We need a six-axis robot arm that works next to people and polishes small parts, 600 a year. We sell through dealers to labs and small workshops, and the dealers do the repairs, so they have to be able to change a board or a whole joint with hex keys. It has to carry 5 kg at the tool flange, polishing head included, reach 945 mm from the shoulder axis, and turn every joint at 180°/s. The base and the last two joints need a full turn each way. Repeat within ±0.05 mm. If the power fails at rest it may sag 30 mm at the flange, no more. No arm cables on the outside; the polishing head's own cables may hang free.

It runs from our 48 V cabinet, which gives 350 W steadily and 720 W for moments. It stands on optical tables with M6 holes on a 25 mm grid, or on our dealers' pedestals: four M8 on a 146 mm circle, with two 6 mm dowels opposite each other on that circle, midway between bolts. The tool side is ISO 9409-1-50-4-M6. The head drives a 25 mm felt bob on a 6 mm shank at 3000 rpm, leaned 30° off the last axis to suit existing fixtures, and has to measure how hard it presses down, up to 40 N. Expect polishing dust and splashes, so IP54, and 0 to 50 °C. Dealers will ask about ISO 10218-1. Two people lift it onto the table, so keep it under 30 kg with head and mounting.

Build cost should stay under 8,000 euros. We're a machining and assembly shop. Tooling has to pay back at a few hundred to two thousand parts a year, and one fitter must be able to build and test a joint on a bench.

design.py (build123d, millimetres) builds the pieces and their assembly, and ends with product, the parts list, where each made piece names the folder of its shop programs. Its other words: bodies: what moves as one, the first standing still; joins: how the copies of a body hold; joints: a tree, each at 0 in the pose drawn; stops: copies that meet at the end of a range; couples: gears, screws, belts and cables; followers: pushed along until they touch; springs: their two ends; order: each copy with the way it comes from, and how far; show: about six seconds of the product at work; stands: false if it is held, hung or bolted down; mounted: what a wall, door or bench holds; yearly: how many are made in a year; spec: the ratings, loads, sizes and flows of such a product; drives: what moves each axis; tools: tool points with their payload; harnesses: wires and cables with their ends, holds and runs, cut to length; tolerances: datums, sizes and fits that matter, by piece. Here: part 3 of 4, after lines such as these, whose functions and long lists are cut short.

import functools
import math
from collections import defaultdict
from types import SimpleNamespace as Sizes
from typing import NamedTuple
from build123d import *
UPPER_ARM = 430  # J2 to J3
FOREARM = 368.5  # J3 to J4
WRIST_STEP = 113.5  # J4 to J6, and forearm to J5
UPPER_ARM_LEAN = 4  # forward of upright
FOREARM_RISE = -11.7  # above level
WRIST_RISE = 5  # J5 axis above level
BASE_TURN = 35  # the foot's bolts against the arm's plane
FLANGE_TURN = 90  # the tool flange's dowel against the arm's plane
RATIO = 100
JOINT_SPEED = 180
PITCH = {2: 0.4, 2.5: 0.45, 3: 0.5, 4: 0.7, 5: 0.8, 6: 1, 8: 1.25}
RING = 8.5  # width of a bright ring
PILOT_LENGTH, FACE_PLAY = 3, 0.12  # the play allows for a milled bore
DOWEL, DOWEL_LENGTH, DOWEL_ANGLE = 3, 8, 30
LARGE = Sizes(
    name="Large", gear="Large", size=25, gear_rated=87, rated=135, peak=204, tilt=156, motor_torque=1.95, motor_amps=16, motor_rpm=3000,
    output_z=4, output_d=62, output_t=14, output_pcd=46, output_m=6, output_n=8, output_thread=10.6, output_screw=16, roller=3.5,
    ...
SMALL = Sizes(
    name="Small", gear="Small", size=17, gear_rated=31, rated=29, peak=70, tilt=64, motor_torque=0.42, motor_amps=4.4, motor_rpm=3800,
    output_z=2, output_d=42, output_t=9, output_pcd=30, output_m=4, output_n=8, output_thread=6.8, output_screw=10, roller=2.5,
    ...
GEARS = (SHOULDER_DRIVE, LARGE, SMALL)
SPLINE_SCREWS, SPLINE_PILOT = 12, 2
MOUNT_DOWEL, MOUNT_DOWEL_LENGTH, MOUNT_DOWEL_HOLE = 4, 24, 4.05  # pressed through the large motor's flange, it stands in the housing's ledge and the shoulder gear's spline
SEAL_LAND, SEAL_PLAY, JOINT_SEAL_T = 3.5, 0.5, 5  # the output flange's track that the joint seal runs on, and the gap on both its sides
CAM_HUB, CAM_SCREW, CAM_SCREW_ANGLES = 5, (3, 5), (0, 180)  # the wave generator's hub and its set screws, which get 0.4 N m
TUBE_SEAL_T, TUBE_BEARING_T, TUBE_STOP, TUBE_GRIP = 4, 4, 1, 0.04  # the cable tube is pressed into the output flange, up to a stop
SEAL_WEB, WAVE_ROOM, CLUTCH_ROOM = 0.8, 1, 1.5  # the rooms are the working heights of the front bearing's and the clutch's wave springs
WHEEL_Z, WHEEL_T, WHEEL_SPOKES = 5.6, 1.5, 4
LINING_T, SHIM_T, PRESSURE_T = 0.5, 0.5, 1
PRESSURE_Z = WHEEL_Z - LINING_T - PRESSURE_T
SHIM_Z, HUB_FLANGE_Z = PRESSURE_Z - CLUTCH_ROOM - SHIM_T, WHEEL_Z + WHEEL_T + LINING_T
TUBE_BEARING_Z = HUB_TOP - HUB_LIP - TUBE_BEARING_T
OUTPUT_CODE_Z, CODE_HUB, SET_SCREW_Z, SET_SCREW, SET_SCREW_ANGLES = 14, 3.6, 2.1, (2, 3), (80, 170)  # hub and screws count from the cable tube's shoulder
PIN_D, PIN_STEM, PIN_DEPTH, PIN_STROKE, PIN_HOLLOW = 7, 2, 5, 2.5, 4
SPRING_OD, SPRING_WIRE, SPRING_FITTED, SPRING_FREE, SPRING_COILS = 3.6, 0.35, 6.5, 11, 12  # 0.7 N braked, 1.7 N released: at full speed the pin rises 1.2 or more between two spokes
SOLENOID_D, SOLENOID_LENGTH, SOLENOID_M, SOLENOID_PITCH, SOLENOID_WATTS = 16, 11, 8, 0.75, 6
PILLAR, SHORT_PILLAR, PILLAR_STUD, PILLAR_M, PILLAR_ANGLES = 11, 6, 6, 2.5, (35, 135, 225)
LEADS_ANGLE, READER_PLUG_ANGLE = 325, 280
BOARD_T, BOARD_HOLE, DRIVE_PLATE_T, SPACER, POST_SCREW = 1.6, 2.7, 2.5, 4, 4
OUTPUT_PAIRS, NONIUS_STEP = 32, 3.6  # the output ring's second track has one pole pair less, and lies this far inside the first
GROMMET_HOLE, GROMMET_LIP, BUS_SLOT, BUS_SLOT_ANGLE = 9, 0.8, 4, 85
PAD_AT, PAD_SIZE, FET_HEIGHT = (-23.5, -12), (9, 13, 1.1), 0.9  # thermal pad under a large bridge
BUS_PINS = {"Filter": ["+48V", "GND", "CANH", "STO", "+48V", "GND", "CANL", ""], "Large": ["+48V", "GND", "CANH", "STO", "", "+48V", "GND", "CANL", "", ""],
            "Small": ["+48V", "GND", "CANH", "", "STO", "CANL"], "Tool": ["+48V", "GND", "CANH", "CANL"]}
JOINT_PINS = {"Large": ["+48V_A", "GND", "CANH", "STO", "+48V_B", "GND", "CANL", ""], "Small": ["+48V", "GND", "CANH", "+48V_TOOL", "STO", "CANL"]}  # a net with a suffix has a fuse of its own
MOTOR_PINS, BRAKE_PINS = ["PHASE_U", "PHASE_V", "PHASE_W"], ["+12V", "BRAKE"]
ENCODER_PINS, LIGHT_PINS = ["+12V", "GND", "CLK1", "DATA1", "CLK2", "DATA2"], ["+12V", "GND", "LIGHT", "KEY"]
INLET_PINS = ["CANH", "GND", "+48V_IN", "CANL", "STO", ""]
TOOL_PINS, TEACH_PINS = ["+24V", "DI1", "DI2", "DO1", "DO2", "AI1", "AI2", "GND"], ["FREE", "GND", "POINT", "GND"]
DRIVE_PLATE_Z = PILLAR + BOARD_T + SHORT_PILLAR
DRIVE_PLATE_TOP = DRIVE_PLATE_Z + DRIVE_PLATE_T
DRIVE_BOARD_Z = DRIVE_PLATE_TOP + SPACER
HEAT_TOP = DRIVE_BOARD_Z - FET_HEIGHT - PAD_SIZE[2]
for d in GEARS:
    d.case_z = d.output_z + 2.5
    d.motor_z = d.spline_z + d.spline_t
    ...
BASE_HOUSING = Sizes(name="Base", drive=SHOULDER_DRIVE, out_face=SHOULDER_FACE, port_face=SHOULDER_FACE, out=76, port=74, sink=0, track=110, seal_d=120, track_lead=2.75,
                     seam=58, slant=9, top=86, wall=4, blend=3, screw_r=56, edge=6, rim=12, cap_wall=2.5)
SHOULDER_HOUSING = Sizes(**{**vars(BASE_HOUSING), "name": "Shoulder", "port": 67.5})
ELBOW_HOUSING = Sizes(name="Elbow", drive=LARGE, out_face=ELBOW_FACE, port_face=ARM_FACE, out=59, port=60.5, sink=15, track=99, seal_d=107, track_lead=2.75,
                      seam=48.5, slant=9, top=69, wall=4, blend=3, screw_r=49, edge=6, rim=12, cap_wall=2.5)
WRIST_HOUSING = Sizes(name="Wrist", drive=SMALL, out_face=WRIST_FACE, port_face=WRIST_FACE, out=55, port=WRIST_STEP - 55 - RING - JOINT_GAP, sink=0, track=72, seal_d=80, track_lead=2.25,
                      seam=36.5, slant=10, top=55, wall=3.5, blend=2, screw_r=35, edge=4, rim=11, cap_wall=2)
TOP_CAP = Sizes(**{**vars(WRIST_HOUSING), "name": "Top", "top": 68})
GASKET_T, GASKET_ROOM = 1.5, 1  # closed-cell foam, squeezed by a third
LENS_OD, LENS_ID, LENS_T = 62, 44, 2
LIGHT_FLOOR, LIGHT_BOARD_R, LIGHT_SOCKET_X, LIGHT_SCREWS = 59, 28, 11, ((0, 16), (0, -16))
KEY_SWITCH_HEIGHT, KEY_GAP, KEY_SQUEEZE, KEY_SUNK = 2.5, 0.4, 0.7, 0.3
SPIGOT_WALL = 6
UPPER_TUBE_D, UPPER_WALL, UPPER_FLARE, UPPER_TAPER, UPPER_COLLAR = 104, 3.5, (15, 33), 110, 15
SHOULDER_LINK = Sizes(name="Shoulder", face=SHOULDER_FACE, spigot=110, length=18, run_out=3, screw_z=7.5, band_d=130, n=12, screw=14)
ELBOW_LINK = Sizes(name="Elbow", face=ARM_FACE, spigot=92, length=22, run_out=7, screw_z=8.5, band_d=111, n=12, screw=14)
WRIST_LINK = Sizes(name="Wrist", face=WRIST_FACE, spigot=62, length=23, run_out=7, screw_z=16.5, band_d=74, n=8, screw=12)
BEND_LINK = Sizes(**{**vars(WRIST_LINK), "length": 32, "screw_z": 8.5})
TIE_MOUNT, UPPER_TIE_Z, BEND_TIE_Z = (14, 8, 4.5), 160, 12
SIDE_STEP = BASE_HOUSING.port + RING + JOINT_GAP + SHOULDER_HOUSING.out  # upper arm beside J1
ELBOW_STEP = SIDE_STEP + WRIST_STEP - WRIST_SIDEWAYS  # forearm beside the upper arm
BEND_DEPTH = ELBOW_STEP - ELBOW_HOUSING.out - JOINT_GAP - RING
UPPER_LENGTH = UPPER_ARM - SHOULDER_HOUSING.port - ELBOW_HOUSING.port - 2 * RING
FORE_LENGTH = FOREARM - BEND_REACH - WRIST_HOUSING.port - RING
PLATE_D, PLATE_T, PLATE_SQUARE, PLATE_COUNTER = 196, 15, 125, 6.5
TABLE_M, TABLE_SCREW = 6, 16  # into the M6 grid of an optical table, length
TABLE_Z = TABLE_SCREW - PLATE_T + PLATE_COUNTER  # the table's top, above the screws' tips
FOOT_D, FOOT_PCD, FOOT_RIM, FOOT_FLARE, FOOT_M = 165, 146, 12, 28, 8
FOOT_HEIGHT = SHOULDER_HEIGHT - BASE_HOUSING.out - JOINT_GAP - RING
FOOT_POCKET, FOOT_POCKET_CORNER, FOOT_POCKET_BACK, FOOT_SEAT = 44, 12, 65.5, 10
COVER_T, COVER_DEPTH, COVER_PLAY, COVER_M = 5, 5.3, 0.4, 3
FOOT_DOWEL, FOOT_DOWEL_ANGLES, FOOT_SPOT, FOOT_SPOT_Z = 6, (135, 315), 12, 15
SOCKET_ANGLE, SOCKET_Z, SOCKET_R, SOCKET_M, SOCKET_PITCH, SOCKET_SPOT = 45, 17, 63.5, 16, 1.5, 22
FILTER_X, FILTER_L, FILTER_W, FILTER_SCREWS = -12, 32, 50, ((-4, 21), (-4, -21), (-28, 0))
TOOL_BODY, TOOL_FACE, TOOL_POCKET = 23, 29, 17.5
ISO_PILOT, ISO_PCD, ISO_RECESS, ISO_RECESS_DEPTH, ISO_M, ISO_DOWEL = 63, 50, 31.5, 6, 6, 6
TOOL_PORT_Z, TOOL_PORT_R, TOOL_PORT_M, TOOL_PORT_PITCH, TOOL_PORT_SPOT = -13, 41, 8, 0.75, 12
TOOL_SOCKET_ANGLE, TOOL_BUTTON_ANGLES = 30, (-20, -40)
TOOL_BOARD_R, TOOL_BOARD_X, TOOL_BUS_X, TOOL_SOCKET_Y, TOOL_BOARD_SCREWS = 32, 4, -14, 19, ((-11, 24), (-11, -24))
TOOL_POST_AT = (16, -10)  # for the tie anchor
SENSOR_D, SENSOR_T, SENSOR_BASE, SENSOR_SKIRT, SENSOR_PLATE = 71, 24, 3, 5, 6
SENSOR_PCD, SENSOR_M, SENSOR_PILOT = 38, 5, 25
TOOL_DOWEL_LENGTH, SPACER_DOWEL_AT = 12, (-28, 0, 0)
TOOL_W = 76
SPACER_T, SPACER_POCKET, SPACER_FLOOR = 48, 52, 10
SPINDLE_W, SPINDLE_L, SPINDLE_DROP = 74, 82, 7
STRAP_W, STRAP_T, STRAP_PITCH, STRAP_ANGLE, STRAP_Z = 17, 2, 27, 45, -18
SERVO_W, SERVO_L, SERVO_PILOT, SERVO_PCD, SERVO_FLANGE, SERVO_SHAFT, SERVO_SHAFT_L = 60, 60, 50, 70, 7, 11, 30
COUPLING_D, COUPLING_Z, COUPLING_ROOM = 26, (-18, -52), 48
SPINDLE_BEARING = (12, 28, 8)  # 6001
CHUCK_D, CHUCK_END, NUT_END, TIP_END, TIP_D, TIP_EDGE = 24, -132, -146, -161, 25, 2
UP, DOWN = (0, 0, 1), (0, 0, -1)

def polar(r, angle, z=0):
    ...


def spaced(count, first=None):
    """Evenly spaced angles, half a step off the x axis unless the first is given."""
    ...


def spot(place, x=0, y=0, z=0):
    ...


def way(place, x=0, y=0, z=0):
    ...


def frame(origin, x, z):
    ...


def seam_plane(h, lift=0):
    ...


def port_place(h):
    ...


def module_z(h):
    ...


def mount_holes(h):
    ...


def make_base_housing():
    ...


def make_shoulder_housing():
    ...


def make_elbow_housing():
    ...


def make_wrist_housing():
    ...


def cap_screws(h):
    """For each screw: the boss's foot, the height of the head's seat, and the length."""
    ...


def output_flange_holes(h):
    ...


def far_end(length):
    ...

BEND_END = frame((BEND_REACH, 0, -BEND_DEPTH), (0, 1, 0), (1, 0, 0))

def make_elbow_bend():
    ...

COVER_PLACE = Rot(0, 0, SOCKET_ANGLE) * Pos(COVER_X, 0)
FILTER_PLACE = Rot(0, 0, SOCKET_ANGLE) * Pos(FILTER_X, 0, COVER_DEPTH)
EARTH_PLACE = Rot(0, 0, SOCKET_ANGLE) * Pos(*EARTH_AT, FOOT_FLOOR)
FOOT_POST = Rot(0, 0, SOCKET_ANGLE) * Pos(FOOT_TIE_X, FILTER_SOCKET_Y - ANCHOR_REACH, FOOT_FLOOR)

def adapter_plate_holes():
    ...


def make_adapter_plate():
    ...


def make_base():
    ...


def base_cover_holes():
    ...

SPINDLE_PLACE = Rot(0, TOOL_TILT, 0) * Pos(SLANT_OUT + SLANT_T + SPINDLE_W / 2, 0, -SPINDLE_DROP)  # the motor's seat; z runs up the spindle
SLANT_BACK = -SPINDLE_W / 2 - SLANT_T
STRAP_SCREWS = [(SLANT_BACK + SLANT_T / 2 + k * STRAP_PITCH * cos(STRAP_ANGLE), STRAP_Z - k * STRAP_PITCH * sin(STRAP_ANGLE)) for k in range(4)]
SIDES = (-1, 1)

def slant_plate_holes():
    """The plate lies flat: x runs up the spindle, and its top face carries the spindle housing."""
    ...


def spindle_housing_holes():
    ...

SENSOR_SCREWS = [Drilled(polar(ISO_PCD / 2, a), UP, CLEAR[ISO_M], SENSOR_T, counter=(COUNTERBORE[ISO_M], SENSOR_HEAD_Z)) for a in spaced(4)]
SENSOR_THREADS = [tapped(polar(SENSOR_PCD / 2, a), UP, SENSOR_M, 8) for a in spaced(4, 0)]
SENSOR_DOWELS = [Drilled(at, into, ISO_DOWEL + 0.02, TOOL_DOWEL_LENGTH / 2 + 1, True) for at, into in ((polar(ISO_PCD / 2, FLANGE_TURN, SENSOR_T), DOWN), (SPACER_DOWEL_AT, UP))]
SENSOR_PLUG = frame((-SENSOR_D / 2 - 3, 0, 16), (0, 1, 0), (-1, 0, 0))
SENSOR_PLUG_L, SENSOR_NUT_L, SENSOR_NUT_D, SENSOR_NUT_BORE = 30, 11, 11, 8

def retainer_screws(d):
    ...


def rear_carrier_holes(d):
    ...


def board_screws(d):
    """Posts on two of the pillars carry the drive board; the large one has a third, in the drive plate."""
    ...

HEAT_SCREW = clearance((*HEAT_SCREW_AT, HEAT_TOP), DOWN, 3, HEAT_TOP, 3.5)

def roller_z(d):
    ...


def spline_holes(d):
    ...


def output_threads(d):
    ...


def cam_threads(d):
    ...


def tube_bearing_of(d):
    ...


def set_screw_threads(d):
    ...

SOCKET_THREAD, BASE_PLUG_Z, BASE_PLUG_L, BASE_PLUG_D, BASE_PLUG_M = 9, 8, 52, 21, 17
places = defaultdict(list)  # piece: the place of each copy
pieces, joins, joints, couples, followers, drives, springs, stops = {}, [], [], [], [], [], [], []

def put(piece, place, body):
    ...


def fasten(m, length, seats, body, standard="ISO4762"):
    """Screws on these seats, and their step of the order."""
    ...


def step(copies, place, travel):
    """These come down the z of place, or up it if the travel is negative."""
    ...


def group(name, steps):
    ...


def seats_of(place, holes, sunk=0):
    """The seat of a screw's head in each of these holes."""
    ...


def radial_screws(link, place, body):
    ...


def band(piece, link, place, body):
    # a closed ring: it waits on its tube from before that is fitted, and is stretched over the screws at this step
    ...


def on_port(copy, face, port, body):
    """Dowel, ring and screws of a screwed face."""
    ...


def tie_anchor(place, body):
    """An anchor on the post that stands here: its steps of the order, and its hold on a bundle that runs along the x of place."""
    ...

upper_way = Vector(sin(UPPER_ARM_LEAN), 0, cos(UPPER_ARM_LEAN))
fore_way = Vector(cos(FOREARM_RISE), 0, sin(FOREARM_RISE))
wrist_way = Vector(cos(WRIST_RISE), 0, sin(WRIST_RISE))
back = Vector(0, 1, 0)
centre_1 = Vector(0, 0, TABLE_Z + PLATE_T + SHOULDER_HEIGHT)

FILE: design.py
centre_2 = centre_1 - back * SIDE_STEP
centre_3 = centre_2 + upper_way * UPPER_ARM
centre_4 = centre_3 + back * ELBOW_STEP + fore_way * FOREARM
centre_5 = centre_4 - back * WRIST_STEP
centre_6 = centre_5 + wrist_way * WRIST_STEP
HOUSING_PLACES = {1: frame(centre_1, -back, UP), 2: frame(centre_2, upper_way, -back), 3: frame(centre_3, -upper_way, -back),
                  4: frame(centre_4, -fore_way, back), 5: frame(centre_5, back, -wrist_way), 6: frame(centre_6, -wrist_way, wrist_way.cross(back))}
HOUSINGS = {1: BASE_HOUSING, 2: SHOULDER_HOUSING, 3: ELBOW_HOUSING, 4: WRIST_HOUSING, 5: WRIST_HOUSING, 6: WRIST_HOUSING}
PORTS = {n: HOUSING_PLACES[n] * port_place(h) for n, h in HOUSINGS.items()}
PLATE_PLACE = Pos(0, 0, TABLE_Z) * Rot(0, 0, BASE_TURN)
FOOT_PLACE = PLATE_PLACE * Pos(0, 0, PLATE_T)
SOCKET_PLACE = FOOT_PLACE * frame(polar(SOCKET_R, SOCKET_ANGLE, SOCKET_Z), UP, polar(1, SOCKET_ANGLE))
BEND_PLACE = frame(centre_3 + back * (ELBOW_STEP - BEND_DEPTH), fore_way, -back)
FLANGE_PLACE = HOUSING_PLACES[6] * Pos(0, 0, module_z(WRIST_HOUSING)) * Rot(0, 0, 180 + FLANGE_TURN)
TOOL_PLACE = FLANGE_PLACE * Rot(0, 0, -FLANGE_TURN) * Pos(0, 0, -TOOL_FACE - SENSOR_T)
SPINDLE = TOOL_PLACE * SPINDLE_PLACE
OUTPUT_PLACES = {1: FOOT_PLACE * Pos(0, 0, FOOT_HEIGHT), 2: PORTS[1], 3: BEND_PLACE, 4: PORTS[5], 5: PORTS[6], 6: FLANGE_PLACE}
LINKS = ["base", "shoulder", "upper arm", "forearm", "wrist 1", "wrist 2", "tool flange"]
# They are the controller's, with no hard stops; it also keeps the links off each other and off the table, which one range for each joint can't say
RANGES = {1: [-360, 360], 2: [-85 - (90 - UPPER_ARM_LEAN), 265 - (90 - UPPER_ARM_LEAN)],
          3: [-175 + (90 - UPPER_ARM_LEAN - FOREARM_RISE), 175 + (90 - UPPER_ARM_LEAN - FOREARM_RISE)],
          4: [-85 - (90 - WRIST_RISE + FOREARM_RISE), 265 - (90 - WRIST_RISE + FOREARM_RISE)], 5: [-360, 360], 6: [-360, 360]}
TIED_AT_PORT = (1, 4, 5, 6)  # the bus that comes in by these ports has passed a joint, and is tied before its plug
housing_body = {n: LINKS[n if n < 3 else n - 1] for n in HOUSINGS}
output_body = {n: LINKS[n - 1 if n < 3 else n] for n in HOUSINGS}

adapter = put("Adapter plate", PLATE_PLACE, "base")
foot = put("Base", FOOT_PLACE, "base")
shells = {n: put(f"{h.name} housing", HOUSING_PLACES[n], housing_body[n]) for n, h in HOUSINGS.items()}

elbow_bend = put("Elbow bend", BEND_PLACE, "forearm")
tool_flange = put("Tool flange", FLANGE_PLACE, "tool flange")
port_owner = {spot(PORTS[n]): shells[n] for n in HOUSINGS} | {spot(OUTPUT_PLACES[1]): foot, spot(BEND_PLACE): elbow_bend, spot(FLANGE_PLACE): tool_flange}


def joint(n):
    """Places all of joint n but its housing, and gives its copies and its steps of the order."""
    h, port, case, out = HOUSINGS[n], OUTPUT_PLACES[n], housing_body[n], output_body[n]
    spin, brake, release, clutch = f"J{n} rotor", f"J{n} brake pin", f"J{n} plunger", f"J{n} brake wheel"
    d, outer_name = h.drive, "Shoulder" if n < 3 else h.name
    fixed, moving = HOUSING_PLACES[n] * Pos(0, 0, module_z(h)), port * Pos(0, 0, -h.sink)
    rear = fixed * Pos(0, 0, d.top)
    j = Sizes(d=d, fixed=fixed, moving=moving, rear=rear)

    def part(piece, place, body, z=0):
        return put(f"{d.name} {piece}", place * Pos(0, 0, z), body)

    def gear_part(piece, place, body):
        return put(f"{d.gear} {piece}", place, body)

    def pillars(piece, z):
        return step([put(piece, rear * Pos(polar(d.pillar_r, a, z)), case) for a in PILLAR_ANGLES], rear, 25)

    can, stack, j.coils = part("motor housing", fixed, case), part("motor stator", fixed, case), part("motor windings", fixed, case)
    shaft, magnets, cam = part("motor shaft", fixed, spin), part("motor rotor", fixed, spin), gear_part("wave generator", fixed, spin)
    seal, tube_seal = part("lip seal", fixed, case, d.motor_z), part("tube seal", fixed, spin, d.tube_seal_z)
    outer_seal = put(f"{outer_name} joint seal", HOUSING_PLACES[n] * Pos(0, 0, -h.out), case)
    bearings = [[part("bearing inner ring", fixed, spin, z), part("bearing outer ring", fixed, case, z)] for z in (d.front_bearing_z, d.rear_bearing_z)]
    tube_bearing = [part("tube bearing inner ring", rear, out, TUBE_BEARING_Z), part("tube bearing outer ring", rear, spin, TUBE_BEARING_Z)]
    gear = [gear_part("gear bearing outer ring", fixed, case), gear_part("circular spline", fixed, case), gear_part("gear bearing inner ring", moving, out), gear_part("flexspline", moving, out)]
    flange, tube, bush = put(f"{outer_name} output flange", port, out), part("cable tube", moving, out), part("tube bush", moving, out, -PILOT_LENGTH)
    hub, wheel, motor_code, output_code = part("brake hub", rear, spin), part("brake wheel", rear, clutch, WHEEL_Z), part("motor encoder ring", rear, spin), part("output encoder ring", moving, out, d.top)
    j.reader, j.plate, j.board = part("encoder board", rear, case, PILLAR), part("drive plate", rear, case, DRIVE_PLATE_Z), part("drive board", rear, case, DRIVE_BOARD_Z)
    j.grommet = part("grommet", rear, case, DRIVE_PLATE_Z)
    at_pin = rear * Pos(d.pin_r, 0, 0)
    j.solenoid, plunger, pin, spring = put("Brake solenoid", at_pin, case), put("Solenoid plunger", at_pin, release), put("Brake pin", at_pin, brake), put("Brake spring", at_pin * Pos(0, 0, -PIN_DEPTH), case)
    carrier, guide, clutch_spring = part("rear carrier", fixed, case), part("pin guide", at_pin, case), part("clutch wave washer", rear, spin, PRESSURE_Z - CLUTCH_ROOM)
    pressure_plate, plate_lining = part("pressure plate", rear, spin, PRESSURE_Z), part("clutch lining", rear, spin, PRESSURE_Z + PRESSURE_T)
    dowels = [put("Mount dowel", fixed * Pos(polar(d.mount_pcd / 2, a, (d.motor_z - SPLINE_PILOT + d.flange_top - MOUNT_DOWEL_LENGTH) / 2)), case) for a in d.dowel_angles]
    tie_post = rear * Pos(polar(d.pillar_r, PILLAR_ANGLES[0], DRIVE_PLATE_TOP))
    posts = [put("Board post", place, case) for place in (tie_post, *(rear * Pos(x, y, DRIVE_PLATE_TOP) for x, y in board_screws(d)))]
    lining, lead_bush = part("clutch lining", rear, spin, WHEEL_Z + WHEEL_T), part("lead bush", rear * frame(polar(d.leads_r, LEADS_ANGLE), (1, 0, 0), DOWN), case)
    joins.extend([[stack, can, "glue"], [magnets, shaft, "glue"], [motor_code, hub, "glue"], [lining, hub, "glue"], [plate_lining, pressure_plate, "glue"], *([copy, can, "press"] for copy in dowels),
                  *([*pair, "press"] for pair in ((cam, shaft), (hub, shaft), (seal, can), (tube_seal, cam), (outer_seal, shells[n]), (tube, flange), (bush, tube), (lead_bush, carrier), (guide, carrier))),
                  *([inner, shaft, "press"] for inner, _ in bearings)])
    cooling = []
    if d is not SMALL:
        block, pad = put("Heat block", rear, case), put("Thermal pad", rear * Pos(*PAD_AT, HEAT_TOP), case)
        cooling = [step(block, rear, 50), fasten(3, 25, seats_of(rear, [HEAT_SCREW]), case), step(pad, rear, 30)]
        joins.append([pad, block, "glue"])
    # Gear, motor, encoders, brake and bus are built, run in and brake-tested as one module on the bench. Only the plug-in drive board and, at some joints, a tie anchor follow in the housing.
    j.module = [  # no press load passes through balls: the shaft is backed at its open front end for rear bearing and brake hub, and on the hub for the wave generator
        group(f"J{n} rotor shaft", [{"put": [shaft]}, step(bearings[0], fixed, -30), step(magnets, fixed, 60)]),
        group(f"J{n} rear carrier", [{"put": [carrier]}, step(guide, rear, 20), step(lead_bush, rear, 20), step(bearings[1], rear, -20),
                                     step(part("bearing retainer", fixed, case, d.rear_bearing_z - d.retainer_t), rear, -15),
                                     fasten(d.retainer_m, d.retainer_screw, seats_of(fixed, retainer_screws(d)), case)]),
        group(f"J{n} lined plate", [{"put": [pressure_plate]}, step(plate_lining, rear, 10)]),
        group(f"J{n} slip clutch", [{"put": [hub]}, step(tube_bearing, rear, -15), step(lining, rear, -15), step(wheel, rear, -15), step(f"@J{n} lined plate", rear, -15), step(clutch_spring, rear, -15),
                                    step(part("clutch shim", rear, spin, SHIM_Z), rear, -15), {"put": [part("clutch circlip", rear, spin, d.clip_z)], "in_place": "opened"}]),
        group(f"J{n} output", [{"put": [flange]}, step(tube, port, -150), step(bush, port, -20)]),
        group(f"J{n} module", [
            {"put": [can]}, *(step(copy, fixed, -25) for copy in dowels), step([stack, j.coils], fixed, 60), step(seal, fixed, -15), step(part("bearing wave washer", fixed, case, d.front_bearing_z - WAVE_ROOM), fixed, 70),
            step(f"@J{n} rotor shaft", fixed, 90), step(f"@J{n} rear carrier", fixed, 30), fasten(d.carrier_m, d.carrier_screw, seats_of(fixed, rear_carrier_holes(d)[:4]), case),
            step(f"@J{n} slip clutch", rear, 30), step(cam, fixed, -25), *(step(put("Cam set screw", seat, spin), seat, 30) for seat in seats_of(fixed, cam_threads(d))),
            step(tube_seal, fixed, -15), step(motor_code, rear, 10), step(gear, fixed, -30),
            fasten(d.m, d.spline_screw, seats_of(fixed, spline_holes(d)), case), step(f"@J{n} output", port, -150),
            fasten(d.output_m, d.output_screw, seats_of(port, output_flange_holes(h)[-d.output_n:]), out), pillars("Pillar", 0), step(j.reader, rear, 25),
            step(part("encoder shim", moving, out, d.top + OUTPUT_CODE_Z), rear, 15), step(output_code, rear, 15),
            *(step(put("Set screw", seat, out), seat, 10) for seat in seats_of(moving * Pos(0, 0, d.top), set_screw_threads(d))), pillars("Short pillar", PILLAR + BOARD_T),
            *cooling, step(spring, rear, 30), step(pin, rear, 30), step(j.plate, rear, 20), step(posts, rear, 20), step(j.grommet, rear, 20), step([j.solenoid, plunger], rear, 20)])]
    j.shell = [{"put": [shells[n]]}, step(outer_seal, HOUSING_PLACES[n], -15)]
    j.on_port = on_port(f"@J{n} module", h.out_face, port, out)
    j.mount = fasten(d.m, d.mount_screw, [HOUSING_PLACES[n] * Pos(hole.at) * Pos(0, 0, d.ledge_t) for hole in mount_holes(h)], case) | {"travel": 110}
    j.rack = tie_anchor(tie_post, case) if n in TIED_AT_PORT else Sizes(steps=[])
    j.electrics = [*j.rack.steps, step(j.board, rear, 40), fasten(PILLAR_M, POST_SCREW, [rear * Pos(x, y, DRIVE_BOARD_Z + BOARD_T) for x, y in board_screws(d)], case)]
    j.wired = j.electrics[-1]["put"][0]
    lid, place = TOP_CAP if n == 6 else h, HOUSING_PLACES[n]
    j.cap = put("Top cap" if n == 6 else f"{outer_name} cap", place, case)
    j.close = [step(put(f"{outer_name} gasket", place * seam_plane(h).location, case), place, 50), step("@top cap" if n == 6 else j.cap, place, 50),
               *(fasten(3, length, [place * Pos(x, y, seat)], case) for (x, y, _), seat, length in cap_screws(lid))]

    axis = {"at": spot(fixed, z=roller_z(d)), "axis": way(fixed, z=1)}
    joints.extend([{"name": f"J{n}", "type": "hinge", "on": LINKS[n - 1], "moves": LINKS[n], **axis, "range": RANGES[n]},
                   {"name": spin, "type": "hinge", "on": case, "moves": spin, "at": spot(fixed, z=d.front_bearing_z + d.bearing_t / 2), "axis": axis["axis"]},
                   {"name": clutch, "type": "hinge", "on": spin, "moves": clutch, "at": spot(rear, z=WHEEL_Z + WHEEL_T / 2), "axis": axis["axis"], "holds_by": [plate_lining, wheel]},
                   *({"name": body, "type": "slide", "on": case, "moves": body, "at": spot(at_pin, z=z), "axis": axis["axis"], "range": [0, PIN_STROKE]}
                     for body, z in ((brake, 0), (release, DRIVE_PLATE_TOP)))])
    followers.append({"joint": brake, "between": [pin, plunger], "toward": 1})  # they only butt, so their guides need not be in line
    couples.append({"follows": spin, "drive": f"J{n}", "ratio": RATIO if n < 3 else -RATIO, "between": [cam, gear[3]], "unit": True})
    drives.append({"joint": f"J{n}", "by": [stack, magnets], "rated": d.rated, "peak": d.peak, "speed": JOINT_SPEED, "brake": True})
    springs.append({"copy": spring, "from": [case, spot(at_pin, z=-PIN_DEPTH)], "to": [brake, spot(at_pin, z=SPRING_FITTED - PIN_DEPTH)]})
    stops.extend([{"joint": brake, "at": 0, "between": [pin, guide]}, *({"joint": release, "at": end, "between": [plunger, j.solenoid]} for end in (0, PIN_STROKE))])
    return j


J = {n: joint(n) for n in HOUSINGS}


def link_ring(link, n, tube):
    ring = put(f"{link.name} link ring", PORTS[n], housing_body[n])
    joins.append([ring, tube, "glue"])
    return on_port(ring, link.face, PORTS[n], housing_body[n])


def spaced_board(piece, place, screws, body):
    """A board on spacers."""
    return [step([put("Board spacer", place * Pos(x, y), body) for x, y in screws], place, 40), step(put(piece, place * Pos(0, 0, SPACER), body), place, 40),
            fasten(PILLAR_M, 10, [place * Pos(x, y, SPACER + BOARD_T) for x, y in screws], body)]


def tool_port(angle):
    return FLANGE_PLACE * frame(polar(TOOL_PORT_R, angle, TOOL_PORT_Z), UP, polar(1, angle))


EARTH_TAG = 0.8
foot_dowels = [put("Foot dowel", FOOT_PLACE * Pos(polar(FOOT_PCD / 2, a, -8)), "base") for a in FOOT_DOWEL_ANGLES]
base_socket = put("Base socket", SOCKET_PLACE, "base")
base_plug = put("Base plug", SOCKET_PLACE * Pos(0, 0, BASE_PLUG_Z), "base")
earth_screw = fasten(4, 8, [FOOT_PLACE * EARTH_PLACE * Pos(0, 0, EARTH_TAG)], "base")
COVER = FOOT_PLACE * COVER_PLACE * Pos(0, 0, COVER_DEPTH - COVER_T)
foot_post, foot_rack = put("Board post", FOOT_PLACE * FOOT_POST, "base"), tie_anchor(FOOT_PLACE * FOOT_POST, "base")
table_screws = fasten(TABLE_M, TABLE_SCREW, seats_of(PLATE_PLACE, [hole for hole in adapter_plate_holes() if hole.counter]), "base")
foot_steps = [group("filter", [{"put": [put("Base cover", COVER, "base")]}, *spaced_board("Filter board", FOOT_PLACE * FILTER_PLACE, FILTER_SCREWS, "base")]),
              group("foot", [{"put": [foot]}, step(put("Base gasket", FOOT_PLACE * COVER_PLACE * Pos(0, 0, COVER_DEPTH + GASKET_ROOM - GASKET_T), "base"), COVER, -15), step("@filter", COVER, -35), fasten(COVER_M, 8, seats_of(COVER, [h for h in base_cover_holes() if h.sink], 0.4), "base", "ISO10642")]),
              {"put": [adapter]}, table_screws, step(foot_dowels, FOOT_PLACE, 20), step("@foot", FOOT_PLACE, 30),
              fasten(FOOT_M, 20, [FOOT_PLACE * Pos(polar(FOOT_PCD / 2, a, FOOT_SEAT)) for a in spaced(4, 0)], "base") | {"travel": 60},
              step(foot_post, FOOT_PLACE, 40), *foot_rack.steps, step(base_socket, SOCKET_PLACE, 40), earth_screw]

UPPER_PLACE, FORE_PLACE = PORTS[2] * Pos(0, 0, RING), BEND_PLACE * BEND_END
upper_arm, forearm = put("Upper arm", UPPER_PLACE, "upper arm"), put("Forearm", FORE_PLACE, "forearm")
tie_mounts = {tube: (put("Tie mount", place, body), place) for tube, body, place in (
    (upper_arm, "upper arm", UPPER_PLACE * frame((0, UPPER_TUBE_D / 2 - UPPER_WALL, UPPER_TIE_Z), UP, (0, -1, 0))),
    (elbow_bend, "forearm", FORE_PLACE * Rot(0, 0, 180 / BEND_LINK.n) * frame((0, SPIGOT_WALL - BEND_LINK.spigot / 2 + 0.06, BEND_TIE_Z), UP, (0, 1, 0))))}  # between two screws
tie_steps = {tube: {"put": [mount], "path": [way(place, z=15), way(place, x=160)]} for tube, (mount, place) in tie_mounts.items()}
joins += [[elbow_bend, forearm, "glue"], *([mount, tube, "glue"] for tube, (mount, _) in tie_mounts.items())]
TUBE_ENDS = [("Shoulder band", SHOULDER_LINK, UPPER_PLACE, "upper arm"), ("Elbow band", ELBOW_LINK, UPPER_PLACE * far_end(UPPER_LENGTH), "upper arm"),
             ("Forearm band", BEND_LINK, FORE_PLACE, "forearm"), ("Forearm band", WRIST_LINK, FORE_PLACE * far_end(FORE_LENGTH), "forearm")]
tube_ends = [[*radial_screws(*end[1:]), band(*end)] for end in TUBE_ENDS]

LIGHT_PLACE = HOUSING_PLACES[6] * Pos(0, 0, LIGHT_FLOOR)
light_ring = put("Light ring", HOUSING_PLACES[6] * Pos(0, 0, TOP_CAP.top - LENS_T), "wrist 2")
top_cap_group = group("top cap", [
    {"put": [J[6].cap]}, step(put("Light board", LIGHT_PLACE, "wrist 2"), LIGHT_PLACE, 20),
    step([put("Light board screw", LIGHT_PLACE * Pos(x, y, BOARD_T), "wrist 2") for x, y in LIGHT_SCREWS], LIGHT_PLACE, 20),
    step(put("Pause button", LIGHT_PLACE * Pos(0, 0, BOARD_T - KEY_SQUEEZE), "wrist 2"), LIGHT_PLACE, 20),
    step(light_ring, LIGHT_PLACE, 15)])

tool_socket = put("Tool socket", tool_port(TOOL_SOCKET_ANGLE), "tool flange")
teach_buttons = [put("Teach button", tool_port(a), "tool flange") for a in TOOL_BUTTON_ANGLES]
TOOL_POST = FLANGE_PLACE * Pos(*TOOL_POST_AT, -TOOL_POCKET)
tool_post, tool_rack = put("Board post", TOOL_POST, "tool flange"), tie_anchor(TOOL_POST, "tool flange")
flange_steps = [{"put": [tool_flange]}, step(tool_post, FLANGE_PLACE, 30), *tool_rack.steps, *spaced_board("Tool board", FLANGE_PLACE * Pos(0, 0, -TOOL_POCKET), TOOL_BOARD_SCREWS, "tool flange"),
                *(step(copy, tool_port(a), 20) for copy, a in zip([tool_socket, *teach_buttons], (TOOL_SOCKET_ANGLE, *TOOL_BUTTON_ANGLES)))]

TOOL = "tool flange"
SLANT_PLACE = SPINDLE * frame((SLANT_BACK, 0, 0), UP, (1, 0, 0))
sensor = [put("Force sensor", TOOL_PLACE, TOOL), put("Force sensor base", TOOL_PLACE, TOOL)]
sensor_plug, sensor_nut = put("Sensor plug", TOOL_PLACE * SENSOR_PLUG, TOOL), put("Sensor plug nut", TOOL_PLACE * SENSOR_PLUG, TOOL)
tool_spacer = put("Tool spacer", TOOL_PLACE, TOOL)
flange_dowel, spacer_dowel = (put("Tool dowel", TOOL_PLACE * Pos(hole.at) * Pos(0, 0, -TOOL_DOWEL_LENGTH / 2), TOOL) for hole in SENSOR_DOWELS)
servo = [put("Spindle motor", SPINDLE, TOOL), put("Spindle motor shaft", SPINDLE, "spindle")]
chuck = [put("Collet chuck", SPINDLE, "spindle"), put("Collet nut", SPINDLE, "spindle"), put("Spring collet", SPINDLE, "spindle")]
coupling, felt_tip = put("Spindle coupling", SPINDLE, "spindle"), put("Polishing tip", SPINDLE, "spindle")
spindle_bearings = [[put("Spindle bearing inner ring", SPINDLE * Pos(0, 0, z), "spindle"), put("Spindle bearing outer ring", SPINDLE * Pos(0, 0, z), TOOL)]
                    for z in (COUPLING_Z[1] - SPINDLE_BEARING[2], -SPINDLE_L)]
spindle_group = group("spindle unit", [  # the chuck stands on the anvil, and a sleeve presses each bearing down its shank by the inner ring
    {"put": chuck}, step(spindle_bearings[1], SPINDLE, 60), step(put("Spindle housing", SPINDLE, TOOL), SPINDLE, 60), step(spindle_bearings[0], SPINDLE, 70), step(coupling, SPINDLE, 60),
    step(servo, SPINDLE, 40), fasten(4, 16, [SPINDLE * Pos(polar(SERVO_PCD / 2, a, SERVO_FLANGE)) for a in spaced(4)], TOOL) | {"travel": 80}, step(felt_tip, SPINDLE, -25)])
tool_steps = [step(flange_dowel, TOOL_PLACE, -15), step(sensor, TOOL_PLACE, -20), fasten(ISO_M, 12, seats_of(TOOL_PLACE, SENSOR_SCREWS), TOOL) | {"travel": 40},
              step([sensor_plug, sensor_nut], TOOL_PLACE * SENSOR_PLUG, 20), group("spacer", [{"put": [tool_spacer]}, step(spacer_dowel, TOOL_PLACE, 15)]), step("@spacer", TOOL_PLACE, -20),
              fasten(SENSOR_M, 16, [TOOL_PLACE * frame(polar(SENSOR_PCD / 2, a, -SPACER_FLOOR), (1, 0, 0), DOWN) for a in spaced(4, 0)], TOOL) | {"travel": 60},
              step(put("Slant plate", SLANT_PLACE, TOOL), SLANT_PLACE, 20), fasten(5, 12, seats_of(SLANT_PLACE, [h for h in slant_plate_holes() if h.counter]), TOOL),
              step("@spindle unit", SLANT_PLACE, 30), fasten(5, 60, seats_of(SPINDLE, [h for h in spindle_housing_holes() if h.counter]), TOOL) | {"travel": 100}]
for side in SIDES:
    (x0, z0), (x1, z1) = STRAP_SCREWS[0], STRAP_SCREWS[-1]
    strap = SPINDLE * frame(((x0 + x1) / 2, side * TOOL_W / 2, (z0 + z1) / 2), (x1 - x0, 0, z1 - z0), (0, side, 0))
    tool_steps += [step(put("Side strap", strap, TOOL), strap, 15), fasten(4, 8, [strap * Pos((k - 1.5) * STRAP_PITCH, 0, STRAP_T) for k in range(4)], TOOL, "ISO7380")]

joins += [*([pin, adapter, "press"] for pin in foot_dowels), [flange_dowel, tool_flange, "press"], [spacer_dowel, tool_spacer, "press"],
          [light_ring, J[6].cap, "glue"], [coupling, servo[1], "clamp"], [coupling, chuck[0], "clamp"], [felt_tip, chuck[2], "clamp"],
          *([inner, chuck[0], "press"] for inner, _ in spindle_bearings)]  # the rings are a push fit, held between the chuck's shoulder and the coupling
joints.append({"name": "spindle", "type": "hinge", "on": TOOL, "moves": "spindle", "at": spot(SPINDLE, z=COUPLING_Z[1] - 4), "axis": way(SPINDLE, z=1)})
drives.append({"joint": "spindle", "by": servo, "rated": 0.32, "peak": 0.95, "speed": 18000})

order = [
    *(s for j in J.values() for s in j.module), top_cap_group, spindle_group,
    group("base housing", J[1].shell), group("elbow housing", [*J[3].shell, *link_ring(ELBOW_LINK, 3, upper_arm)]), group("wrist 1 housing", [*J[4].shell, *link_ring(WRIST_LINK, 4, forearm)]),
    group("upper link", [*J[2].shell, *link_ring(SHOULDER_LINK, 2, upper_arm), step(upper_arm, UPPER_PLACE, 30), *tube_ends[0], tie_steps[upper_arm], step("@elbow housing", UPPER_PLACE, 40), *tube_ends[1]]),
    group("fore link", [{"put": [elbow_bend]}, tie_steps[elbow_bend], step(forearm, FORE_PLACE, 45), *tube_ends[2], step("@wrist 1 housing", FORE_PLACE, 40), *tube_ends[3], *J[3].on_port]),
    group("wrist 1 drive", [*J[5].shell, *J[4].on_port]), group("wrist 2 drive", [*J[6].shell, *J[5].on_port]), group("wrist 3 drive", [*flange_steps, *J[6].on_port]),
    *foot_steps, *J[1].on_port, step("@base housing", HOUSING_PLACES[1], 140), J[1].mount, *J[1].electrics,
    *J[2].on_port, step("@upper link", HOUSING_PLACES[2], 140), J[2].mount, *J[2].electrics,
    step("@fore link", HOUSING_PLACES[3], -140), J[3].mount, *J[3].electrics,
    *(s for n in (4, 5, 6) for s in (step(f"@wrist {n - 3} drive", HOUSING_PLACES[n], -110), J[n].mount, *J[n].electrics)),
    *(s for j in J.values() for s in j.close), step(base_plug, SOCKET_PLACE, 20), *tool_steps]

# ================================================================ materials, finishes and bought parts
RED, SILVER, BRIGHT = "#a32c3f paint", "#c9cac8 paint", "aluminium"


def threads_of(holes):
    return [{"male": False, "d": h.tap, "pitch": h.pitch, "from": h.at, "to": tuple(Vector(h.at) + Vector(h.way) * h.thread)} for h in holes]


def axial_thread(male, diameter, pitch, start, end):
    return {"male": male, "d": diameter, "pitch": pitch, "from": [0, 0, start], "to": [0, 0, end]}


def made(material, finish, *names):
    pieces.update({name: {"folder": name.lower().replace(" ", "_"), "material": material, "finish": finish} for name in names})


def bought(name, unit, material, finish, grams, **more):
    pieces[name] = {"bought": unit, "material": material, "finish": finish, "grams": grams, **more}


def both(*names):
    return [f"{d.name} {name}" for name in names for d in (LARGE, SMALL)]


made("aluminium A356", RED, "Base housing", "Shoulder housing", "Elbow housing", "Wrist housing")
made("aluminium A356", SILVER, "Upper arm", "Forearm", "Elbow bend")
made("aluminium 6061-T6", SILVER, "Base")
made("PC-ABS", SILVER, "Shoulder cap", "Elbow cap", "Wrist cap", "Top cap")
made("foam", "#8f9090 rubber", "Shoulder gasket", "Elbow gasket", "Wrist gasket", "Base gasket")
made("silicone", "#c4c5c3 rubber", "Shoulder band", "Elbow band", "Forearm band")
made("silicone", "#9b9d9a rubber", "Pause button")
made("acrylic", "white plastic", "Light ring")
made("aluminium 6061-T6", BRIGHT, "Adapter plate", "Shoulder output flange", "Elbow output flange", "Wrist output flange", "Shoulder link ring", "Elbow link ring", "Wrist link ring",
     "Tool flange", "Tool spacer", "Slant plate", "Spindle housing", *both("motor housing", "rear carrier", "cable tube"))
made("aluminium 5052-H32", BRIGHT, "Base cover", *both("drive plate"))
made("aluminium 6063-T6", BRIGHT, "Heat block")
made("mild steel S235", "blackened steel", *both("bearing retainer"))
made("alloy steel 42CrMo4", "blackened steel", *both("pin guide"))
made("steel C45", "blackened steel", "Brake pin", *both("motor shaft", "brake hub"))
made("spring steel", "steel", "Brake spring", *both("brake wheel", "pressure plate"))
made("stainless steel 304", "stainless steel", "Side strap")
made("FR4", "green", "Filter board", "Tool board", "Light board", *both("drive board", "encoder board"))
for d in GEARS:
    unit = f"strain wave reducer, high-torque hollow cup unit {d.size}, {RATIO} to 1, {d.gear_rated} N m, with a {d.output_d} mm crossed roller bearing for {d.tilt} N m of tilt, input bore {d.seat_d} H6"
    bought(f"{d.gear} gear bearing outer ring", unit, "bearing steel", "steel", d.grams["case"])
    bought(f"{d.gear} gear bearing inner ring", unit, "bearing steel", "bright steel", d.grams["output"], threads=threads_of(output_threads(d)))
    bought(f"{d.gear} circular spline", unit, "ductile iron", "grey steel", d.grams["spline"])
    bought(f"{d.gear} flexspline", unit, "alloy steel", "bright steel", d.grams["cup"])
    bought(f"{d.gear} wave generator", unit, "bearing steel", "bright steel", d.grams["cam"], threads=threads_of(cam_threads(d)))
for h, grams in ((SHOULDER_HOUSING, 8), (ELBOW_HOUSING, 7), (WRIST_HOUSING, 5)):
    bought(f"{h.name} joint seal", f"low-friction rotary shaft seal {h.track} x {h.seal_d} x {JOINT_SEAL_T}, greased", "rubber NBR", "black rubber", grams)
for d in (LARGE, SMALL):
    grams, scale_up = d.grams, 2 if d is LARGE else 1
    unit = f"frameless torque motor {d.stator_d} x {d.stack}, bore {d.rotor_bore}, {d.motor_torque} N m, 48 V, {d.motor_rpm} rpm"
    bought(f"{d.name} motor stator", unit, "laminated silicon steel", "steel", grams["stack"])
    bought(f"{d.name} motor windings", unit, "copper, potted", "copper", grams["windings"])
    bought(f"{d.name} motor rotor", unit, "steel ring with neodymium magnets", "nickel", grams["rotor"])
    pieces[f"{d.name} bearing inner ring"] = pieces[f"{d.name} bearing outer ring"] = {"bought": f"BEARING {d.bearing}"}  # the 2Z kind, shielded and greased for life
    unit = "shielded thin-section ball bearing {}, {} x {} x {}".format(d.tube_bearing, *tube_bearing_of(d))
    for ring in ("inner", "outer"):
        bought(f"{d.name} tube bearing {ring} ring", unit, "bearing steel", "steel", grams["tube_bearing"] / 2)
    bought(f"{d.name} tube seal", f"rotary shaft seal {d.tube_d} x {d.tube_seal_d} x {TUBE_SEAL_T}", "rubber NBR", "black rubber", scale_up)
    bought(f"{d.name} lip seal", f"rotary shaft seal {d.shaft_d} x {d.seal_d} x {d.seal_t}", "rubber NBR", "black rubber", scale_up)
    bought(f"{d.name} bearing wave washer", f"wave spring washer for a {d.bearing_d} mm bore", "spring steel", "steel", grams["preload"], flexible=True)
    bought(f"{d.name} clutch wave washer", f"nested wave spring washer for a {d.hub_d} mm shaft, {d.clutch_force} N at {CLUTCH_ROOM} mm", "spring steel", "steel", grams["clutch"], flexible=True)
    bought(f"{d.name} clutch lining", f"dry friction washer {d.lining_d} x {d.hub_d} x {LINING_T}, friction 0.35", "bakelite", "brown", 0.35 * scale_up)
    bought(f"{d.name} clutch shim", f"shim ring {d.hub_d} x {d.lining_d} x {SHIM_T}, steel, DIN 988", "steel", "steel", 1.2 * scale_up)
    bought(f"{d.name} clutch circlip", f"shaft circlip DIN 471 {d.hub_d} x {d.clip_t}", "spring steel", "blackened steel", 1.3 * scale_up, flexible=d is LARGE)
    bought(f"{d.name} motor encoder ring", f"incremental magnetic encoder ring {d.code_d} x {d.hub_d}, {d.motor_pairs} pole pairs, poles {d.code_pole} mm", "ferrite on steel", "black", 2.5 * scale_up)
    bought(f"{d.name} output encoder ring", f"absolute magnetic encoder ring {d.code_d} with hub, bore {d.code_seat}, nonius of {OUTPUT_PAIRS} and {OUTPUT_PAIRS - 1} pole pairs, poles {d.code_pole} mm",
           "ferrite on steel", "black", 6.5 * scale_up, threads=threads_of(set_screw_threads(d)))
    bought(f"{d.name} encoder shim", f"shim ring {d.code_seat} x {d.code_shim_d} x {SHIM_T}, steel", "steel", "steel", 0.17 * scale_up)
    bought(f"{d.name} grommet", f"slit rubber grommet for a {GROMMET_HOLE} mm hole, bore {d.grip_d}, {DRIVE_PLATE_T} mm panel", "rubber", "black rubber", 0.4)  # drawn shut
    bought(f"{d.name} lead bush", f"rubber cable bush for a {d.leads_d} mm hole", "rubber", "black rubber", 0.1 * scale_up)
    bought(f"{d.name} tube bush", f"rubber cable bush for a {d.tube_bore} mm tube", "rubber", "black rubber", 0.3 * scale_up)
unit = f"tubular push solenoid 12 V, 1 W held, {SOLENOID_WATTS} W to pull in, {SOLENOID_D} x {SOLENOID_LENGTH}, stroke {PIN_STROKE}"
bought("Brake solenoid", unit, "steel and copper", "zinc steel", 15, threads=[axial_thread(True, SOLENOID_M, SOLENOID_PITCH, DRIVE_PLATE_TOP, DRIVE_PLATE_Z)])
bought("Solenoid plunger", unit, "steel", "steel", 2)
for pillar_name, high in (("Pillar", PILLAR), ("Short pillar", SHORT_PILLAR), ("Board post", SPACER)):
    bought(pillar_name, f"male-female hexagon standoff M{PILLAR_M} x {high} + {PILLAR_STUD}, 5 across flats, brass", "brass", "brass", 0.18 * high,
           threads=[axial_thread(True, PILLAR_M, PITCH[PILLAR_M], 0, -PILLAR_STUD), axial_thread(False, PILLAR_M, PITCH[PILLAR_M], high, 1)])
bought("Thermal pad", "self-adhesive thermal gap pad 9 x 13 x 1.5, 5 W/mK", "silicone", "blue rubber", 0.3)  # drawn squeezed
bought("Tie mount", "cable tie mount 14 x 8, for bonding", "PA6", "white plastic", 0.4)
bought("Tie anchor", f"cable tie anchor for an M{PILLAR_M} screw", "PA6", "white plastic", 0.15)
bought("Board spacer", f"spacer sleeve 5 x {BOARD_HOLE} x {SPACER}, aluminium", "aluminium", BRIGHT, 0.1)
bought("Base socket", "M17 power panel connector, 6 pins and earth, 630 V, 14 A", "nickel-plated brass", "nickel", 30,
       threads=[axial_thread(True, SOCKET_M, SOCKET_PITCH, 0, -SOCKET_THREAD), axial_thread(True, BASE_PLUG_M, 1, 5, 16)])

bought("Base plug", "M17 power cable plug, 6 pins and earth, 630 V, 14 A", "polyurethane and brass", "dark grey plastic", 45, threads=[axial_thread(False, BASE_PLUG_M, 1, 0, 8)])
bought("Tool socket", "circular connector M8, 8 pins, panel, front mount, 30 V, 1.5 A", "nickel-plated brass", "nickel", 5, threads=[axial_thread(True, TOOL_PORT_M, TOOL_PORT_PITCH, 0, -7)])
bought("Teach button", "sealed panel push button 8 mm, momentary, 24 V, 0.5 A", "stainless steel", "stainless steel", 4, threads=[axial_thread(True, TOOL_PORT_M, TOOL_PORT_PITCH, 0, -7)])
unit = "six-axis force and torque sensor with plug, 200 N, 8 N m, 24 V, for ISO 9409-1-50-4-M6"
bought("Force sensor", unit, "aluminium", BRIGHT, 220, threads=threads_of(SENSOR_THREADS))
bought("Force sensor base", unit, "aluminium", "black paint", 45)
bought("Sensor plug", unit, "polyurethane and brass", "black plastic", 5)
bought("Sensor plug nut", unit, "nickel-plated brass", "nickel", 3)
unit = "brushless servo motor 60 mm flange, 48 V, 100 W, 0.32 N m, 3000 rpm, with encoder and built-in drive"
bought("Spindle motor", unit, "aluminium, steel and copper", "black paint", 610)
bought("Spindle motor shaft", unit, "steel", "steel", 60)
bought("Spindle coupling", f"bellows clamp coupling {COUPLING_D} x 34, bores {SERVO_SHAFT} and {SPINDLE_BEARING[0]}", "aluminium", BRIGHT, 32)
unit = "collet chuck with a 12 mm straight shank, clamp nut and 6 mm collet"
bought("Collet chuck", unit, "alloy steel", "steel", 210)
bought("Collet nut", unit, "alloy steel", "blackened steel", 30)
bought("Spring collet", unit, "spring steel", "steel", 4)
bought("Polishing tip", f"mounted felt polishing bob {TIP_D} mm, 6 mm shank", "felt on steel", "#d9cfb0 felt", 6)
pieces["Spindle bearing inner ring"] = pieces["Spindle bearing outer ring"] = {"bought": "BEARING 6001"}  # the 2RS kind, sealed against polishing dust
pieces["Port dowel"] = {"bought": f"ISO2338 {DOWEL}x{DOWEL_LENGTH}"}
pieces["Foot dowel"] = {"bought": f"ISO2338 {FOOT_DOWEL}x16"}
pieces["Tool dowel"] = {"bought": f"ISO2338 {ISO_DOWEL}x{TOOL_DOWEL_LENGTH}"}
pieces["Mount dowel"] = {"bought": f"ISO2338 {MOUNT_DOWEL}x{MOUNT_DOWEL_LENGTH}"}
pieces["Cam set screw"] = {"bought": "ISO4026 M{}x{}".format(*CAM_SCREW), "finish": "blackened steel"}
pieces["Set screw"] = {"bought": "ISO4026 M{}x{}".format(*SET_SCREW), "finish": "blackened steel"}
pieces["Light board screw"] = {"bought": "TAPPING 2.2x6.5"}


# ================================================================ wiring
# 48 V, 7.3 A (15 A peak) comes from the cabinet, whose stop button and contactors cut it: base cable, filter board with its 10 A fuse, then one bus
#   harness through each joint to the next drive board. Earth ends on the base's screw. CAN runs beside it as a twisted pair, which has its own screen in the base cable.
#   As far as the elbow each pole has two AWG20 wires. Each plus pin of a large board's J1 has a 5 A fuse: the elbow feeds the wrists' single wires through one of them.
#   Wrist 3 feeds the tool board's thin wires through a 1 A fuse. The brake chopper and its resistor are in the cabinet, on the arm's side of the contactors.
# 12 V, 0.8 A is made on each drive board, for its gate driver, its brake solenoid (J5), its encoder board (J4) and, in wrist 3, the light ring (J6). Without it the bridge is off and the brake closes.
#   A solenoid gets its full power only to pull in, and is then held on chopped current.
# STO, 48 V, 3 mA, is the torque-off line. The cabinet takes it from ahead of the contactors, through a 0.1 A fuse and both contacts of the stop relay, and it has
#   a wire of its own to every drive board, where it alone enables the 12 V converter. The stop button, a mains failure or a broken wire takes it under 41 V:
#   all bridges go off and all brakes close, without firmware, and whatever the motors feed back into the 48 V wires.
# 3.3 V, 0.15 A is made on each drive board, for its controller, and 5 V, 0.15 A on each encoder board, for its two readers. Each motor hangs on its board's bridge (J3).
# 24 V, 0.6 A (1 A peak) is made on the tool board, for the tool socket (J2); the teach buttons go to J3.
# Force sensor and spindle motor have their own cables, which hang free to the cabinet; only their first stretch is listed, and it moves with the tool
COLOURS = defaultdict(lambda: "white", {"+48V": "red", "+48V_IN": "red", "+24V": "red", "+12V": "orange", "GND": "black", "CANH": "yellow", "CANL": "green", "PHASE_U": "brown",
                                        "PHASE_V": "black", "PHASE_W": "grey", "BRAKE": "blue", "CLK1": "yellow", "DATA1": "green", "CLK2": "blue", "KEY": "violet", "STO": "violet"})
BUS_WIRE = {1: ("AWG20", 3.7), 2: ("AWG20", 3.7), 3: ("AWG20", 3), 4: ("AWG22", 2.2), 5: ("AWG22", 1.4), 6: ("AWG28", 0.6)}  # through each joint: size and amps of a power wire
CAN_PAIR = {"kind": "2x0.08 twisted pair PTFE robot cable", "d": 1.6}  # no jacket, one turn in 25 mm
LEAD_LENGTHS = {"Large": (52, 25, 25), "Small": (46, 22, 16)}  # motor, encoders, brake
harnesses = []


def header(board, ref, **more):
    return {"board": board, "ref": ref, **more}


def terminal(copy, by, place, at, out, row=(1, 0, 0), **more):
    return {"on": copy, "by": by, "at": spot(place, *at), "out": way(place, *out), "row": way(place, *row), **more}


def pin_for_pin(nets, size, amps, a="a", b="b"):
    return [[net, f"{a}.{k}", f"{b}.{k}", f"{size} PTFE {COLOURS[net]}", amps] for k, net in enumerate(nets, 1)]


def bus_wires(near, far, size, amps):
    """Single wires for power and torque-off, and the twisted CAN pair. near and far: the nets of two sockets, pin by pin."""
    wires = []
    for rail, gauge, load in (("+48V", size, amps), ("GND", size, amps), ("STO", "AWG26", 0.01)):
        for (i, a), (k, b) in zip(*([(pin, net) for pin, net in enumerate(nets, 1) if net.startswith(rail)] for nets in (near, far))):
            wires.append([a if a == b else f"{a}>{b}", f"a.{i}", f"b.{k}", f"{gauge} PTFE flex {COLOURS[rail]}", load])
    cores = [[net, str(near.index(net) + 1), str(far.index(net) + 1), COLOURS[net], 0.05] for net in ("CANH", "CANL")]
    return {"wires": wires, "cables": [{**CAN_PAIR, "from": "a", "to": "b", "cores": cores}]}


def to_port(n):
    """From the drive board's side socket down beside the motor to the middle of the port."""
    j, r = J[n], J[n].d.reader_r + 6
    return [spot(j.rear, *polar(r + 1, 33, DRIVE_PLATE_TOP)), spot(j.rear, *polar(r + 1, 22, 0)), spot(PORTS[n], z=-12)]


def coil(place, r, z, first, last):
    """Slack laid round a joint's axis between two angles. It shares the twist of a joint that turns both ways round, and lets the module come off far enough to unplug."""
    return [spot(place, *polar(r, first + (last - first) * k / 4, z)) for k in range(5)]


def on_wall(tube):
    mount, place = tie_mounts[tube]
    return {"wall": {"tie": mount, "at": spot(place, z=TIE_MOUNT[2] + 2), "along": way(place, x=1), "after": mount}}


def harness(name, after, ends, runs, wires, **more):
    harnesses.append({"name": name, "after": after, "ends": ends, "runs": runs, "wires": wires, **more})


INLET = FOOT_PLACE * Rot(0, 0, SOCKET_ANGLE)
BUS_BEYOND = {  # for each joint: the socket past its output and its pins, the way there with its free lengths, the anchor before that socket and the length between them
    1: (header("Filter board-1", "J2"), "Filter", [300, spot(INLET, -14, 10, 23), *coil(INLET, 46, 21, 125, 30), spot(INLET, 33, 10, 18)], foot_rack, 22),
    2: (header(J[1].board, "J2"), "Large", [228, *to_port(1)[::-1]], J[1].rack, 17),
    3: (header(J[4].board, "J2"), "Small", [275, spot(BEND_PLACE, 15, 0, -75), "wall", 330, *to_port(4)[::-1]], J[4].rack, 9),
    4: (header(J[5].board, "J2"), "Small", [172, *to_port(5)[::-1]], J[5].rack, 9),
    5: (header(J[6].board, "J2"), "Small", [300, spot(PORTS[6], -5, 12, -15), *coil(PORTS[6], 27, -7, 150, 355), to_port(6)[0]], J[6].rack, 9),
    6: (header("Tool board-1", "J1"), "Tool", [285, spot(FLANGE_PLACE), spot(FLANGE_PLACE, -2, -12, -9.5), *coil(FLANGE_PLACE, 30, -5.3, 240, 15)], tool_rack, 29)}
PLUGGED = {1: earth_screw["put"][0], 2: J[2].wired, 3: J[4].wired, 4: J[5].wired, 5: J[6].wired, 6: teach_buttons[-1]}  # the first and the last socket are shut in by the module
for n, j in J.items():
    d, (beyond, kind, (length, *points), rack, tail), (motor_lead, encoder_lead, brake_lead) = j.d, BUS_BEYOND[n], LEAD_LENGTHS[j.d.name]
    holds = {"grommet": {"by": j.grommet, "at": spot(j.rear, z=DRIVE_PLATE_Z + DRIVE_PLATE_T / 2), "along": way(j.rear, z=-1)}, "anchor": rack.hold | {"after": PLUGGED[n]}}
    pins = ["" if n == 6 and net == "+48V" else net for net in JOINT_PINS[d.name]]  # the tool hangs on the fused pin alone
    run = ["a", 16, "grommet", length, spot(j.moving, z=d.top), spot(j.moving, z=20 * (n == 6)), *points, "anchor", tail, "b"]
    # The bus belongs to its module, and comes out with it once its far end is untied and unplugged.
    harness(f"J{n} bus", j.solenoid, {"a": header(j.board, "J1", fitted_in_place=True, keyed="by its length", after=j.wired), "b": beyond | {"after": PLUGGED[n]}},
            [run[:run.index("wall") + 1], {"via": run[run.index("wall"):-2], "cover": "braid"}, run[-3:]] if n == 3 else [run], **bus_wires(pins, BUS_PINS[kind], *BUS_WIRE[n]),
            holds=holds | (on_wall(elbow_bend) if n == 3 else {}))
    harness(f"J{n} motor", j.wired, {"a": header(j.board, "J3", fitted_in_place=True),
                                     "b": terminal(j.coils, "lead", j.fixed, polar(d.leads_r, LEADS_ANGLE, d.carrier_z - 1), UP, polar(1, LEADS_ANGLE + 90))},
            [["a", motor_lead, spot(j.rear, *polar(d.leads_r, LEADS_ANGLE, DRIVE_PLATE_Z)), "b"]], pin_for_pin(MOTOR_PINS, "AWG22" if d is SMALL else "AWG16", round(d.motor_amps / math.sqrt(2), 1)))
    harness(f"J{n} encoders", j.solenoid, {"a": header(j.board, "J4", after=j.wired), "b": header(j.reader, "J1")}, [["a", encoder_lead, "b"]], pin_for_pin(ENCODER_PINS, "AWG30", 0.05))
    harness(f"J{n} brake", j.wired, {"a": header(j.board, "J5"),
                                     "b": terminal(j.solenoid, "lead", j.rear * Pos(d.pin_r, 0), polar(SOLENOID_D / 2, 135, DRIVE_BOARD_Z + 4), polar(1, 135), UP)},
            [["a", brake_lead, "b"]], pin_for_pin(BRAKE_PINS, "AWG28", 0.2))
harness("Upper arm bus", tie_mounts[upper_arm][0], {"a": header(J[2].board, "J2"), "b": header(J[3].board, "J2", after=J[3].wired)},
        [{"via": ["a", 295, *to_port(2), "wall", 235, *to_port(3)[::-1], "b"], "cover": "braid"}], **bus_wires(BUS_PINS["Large"], BUS_PINS["Large"], "AWG20", 2.2),
        holds=on_wall(upper_arm))
harness("Light ring", J[6].wired, {"a": header(J[6].board, "J6"), "b": header("Light board-1", "J1")},
        [["a", 75, spot(J[6].rear, 16, 27, 34), spot(J[6].rear, 14, 14, 37), spot(J[6].rear, 12, -14, 37), spot(J[6].rear, 26, -10, 38), "b"]], pin_for_pin(LIGHT_PINS, "AWG28", 0.06))
inlet = bus_wires(INLET_PINS, INLET_PINS, "AWG16", 7.3)
harness("Inlet", earth_screw["put"][0],
        {"a": terminal(base_socket, "lead", SOCKET_PLACE, (0, 0, -SOCKET_THREAD - 3), DOWN, (0, 1, 0)), "b": header("Filter board-1", "J1"),
         "earth": terminal(earth_screw["put"][0], "ring M4", FOOT_PLACE * EARTH_PLACE, (0, 0, 0), polar(1, 30), UP)},
        [["a", 100, "b"], ["a", 35, "earth"]],
        [*inlet["wires"], ["PE", "a.7", "earth.1", "AWG16 PTFE green-yellow"]], cables=inlet["cables"])
harness("Tool socket", teach_buttons[-1], {"a": header("Tool board-1", "J2", fitted_in_place=True), "b": terminal(tool_socket, "lead", tool_port(TOOL_SOCKET_ANGLE), (0, 0, -10), DOWN, (0, 1, 0))},
        [["a", 22, "b"]], pin_for_pin(TOOL_PINS, "AWG28", 0.5))
harness("Teach buttons", teach_buttons[-1],
        {"a": header("Tool board-1", "J3"),
         **{name: terminal(copy, "solder", tool_port(angle), (0, 0, -10), DOWN) for name, copy, angle in zip(("point", "free"), teach_buttons, TOOL_BUTTON_ANGLES)}},
        [["a", 18, "free"], ["a", 26, "point"]],
        [[net, f"a.{k + 1}", f"{TEACH_PINS[k - k % 2].lower()}.{k % 2 + 1}", f"AWG30 PTFE {COLOURS[net]}", 0.01] for k, net in enumerate(TEACH_PINS)])

HANG = HOUSING_PLACES[6] * Rot(0, 0, 180)
SENSOR_WAY = [spot(HANG, *p) for p in ((-110, 0, -134), (-140, 0, -188), (-152, -10, -248), (-143, -60, -350), (-148, -100, -422))]
harnesses += [
    {"name": "Base cable", "ends": {"a": terminal(base_socket, "M17 7", SOCKET_PLACE, (0, 0, BASE_PLUG_Z + BASE_PLUG_L), UP, drawn=base_plug), "b": {"by": "open", "at": [132, 356, 13], "out": [-1, -0.6, 0]}},
     "runs": [["a", 284, [33, 194, 45], [48, 259, 45], [80, 316, 32], "b"]],
     "cables": [{"kind": "3x1.5 + 1x0.25 + (2x0.25) grey hybrid robot cable with a screened twisted pair", "d": 9, "from": "a", "to": "b",
                 "cores": [["CANH", "1", "1", "yellow 0.25 mm2", 0.05], ["GND", "2", "2", "black", 7.3], ["+48V_IN", "3", "3", "red", 7.3], ["CANL", "4", "4", "green 0.25 mm2", 0.05],
                           ["STO", "5", "5", "violet 0.25 mm2", 0.01], ["PE", "7", "7", "green-yellow", 0]]}]},  # the screen ends on the plug's shell
    {"name": "Sensor cable", "ends": {"a": terminal(sensor[0], "M8 4", TOOL_PLACE * SENSOR_PLUG, (0, 0, SENSOR_PLUG_L), UP, drawn=sensor_plug), "b": {"by": "open", "at": spot(HANG, -165, -128, -462), "out": way(HANG, 0.3, 0.55, 0.8), "body": TOOL}},
     "runs": [["a", 420, *SENSOR_WAY, "b"]], "cables": [{"kind": "4x0.14 black screened robot cable", "d": 4.5, "from": "a", "to": "b", "amps": 0.2}]},
    {"name": "Spindle cable", "ends": {"a": terminal(servo[0], "lead", SPINDLE, (-SERVO_W / 2 - 5, 13, SERVO_L - 12), (0, 1, 0)),
                                       "b": {"by": "open", "at": spot(SPINDLE, 10, 65, -30), "out": way(SPINDLE, -0.6, 0, 0.8), "body": TOOL}},
     "runs": [["a", 125, "b"]], "cables": [{"kind": "4x0.5 black robot cable", "d": 5.5, "from": "a", "to": "b", "amps": 2.5}]}]


def copies(name, piece):
    return [place * piece for place in places[name]]


if __name__ == "__main__":
    assembly = Compound(children=[
        *copies("Adapter plate", make_adapter_plate()),  # Adapter plate
        *copies("Base", make_base()),  # Base
        *copies("Base housing", make_base_housing()),  # Base housing
        *copies("Shoulder housing", make_shoulder_housing()),  # Shoulder housing
        *copies("Elbow housing", make_elbow_housing()),  # Elbow housing
        *copies("Wrist housing", make_wrist_housing()),  # Wrist housing
        *copies("Elbow bend", make_elbow_bend()),  # Elbow bend
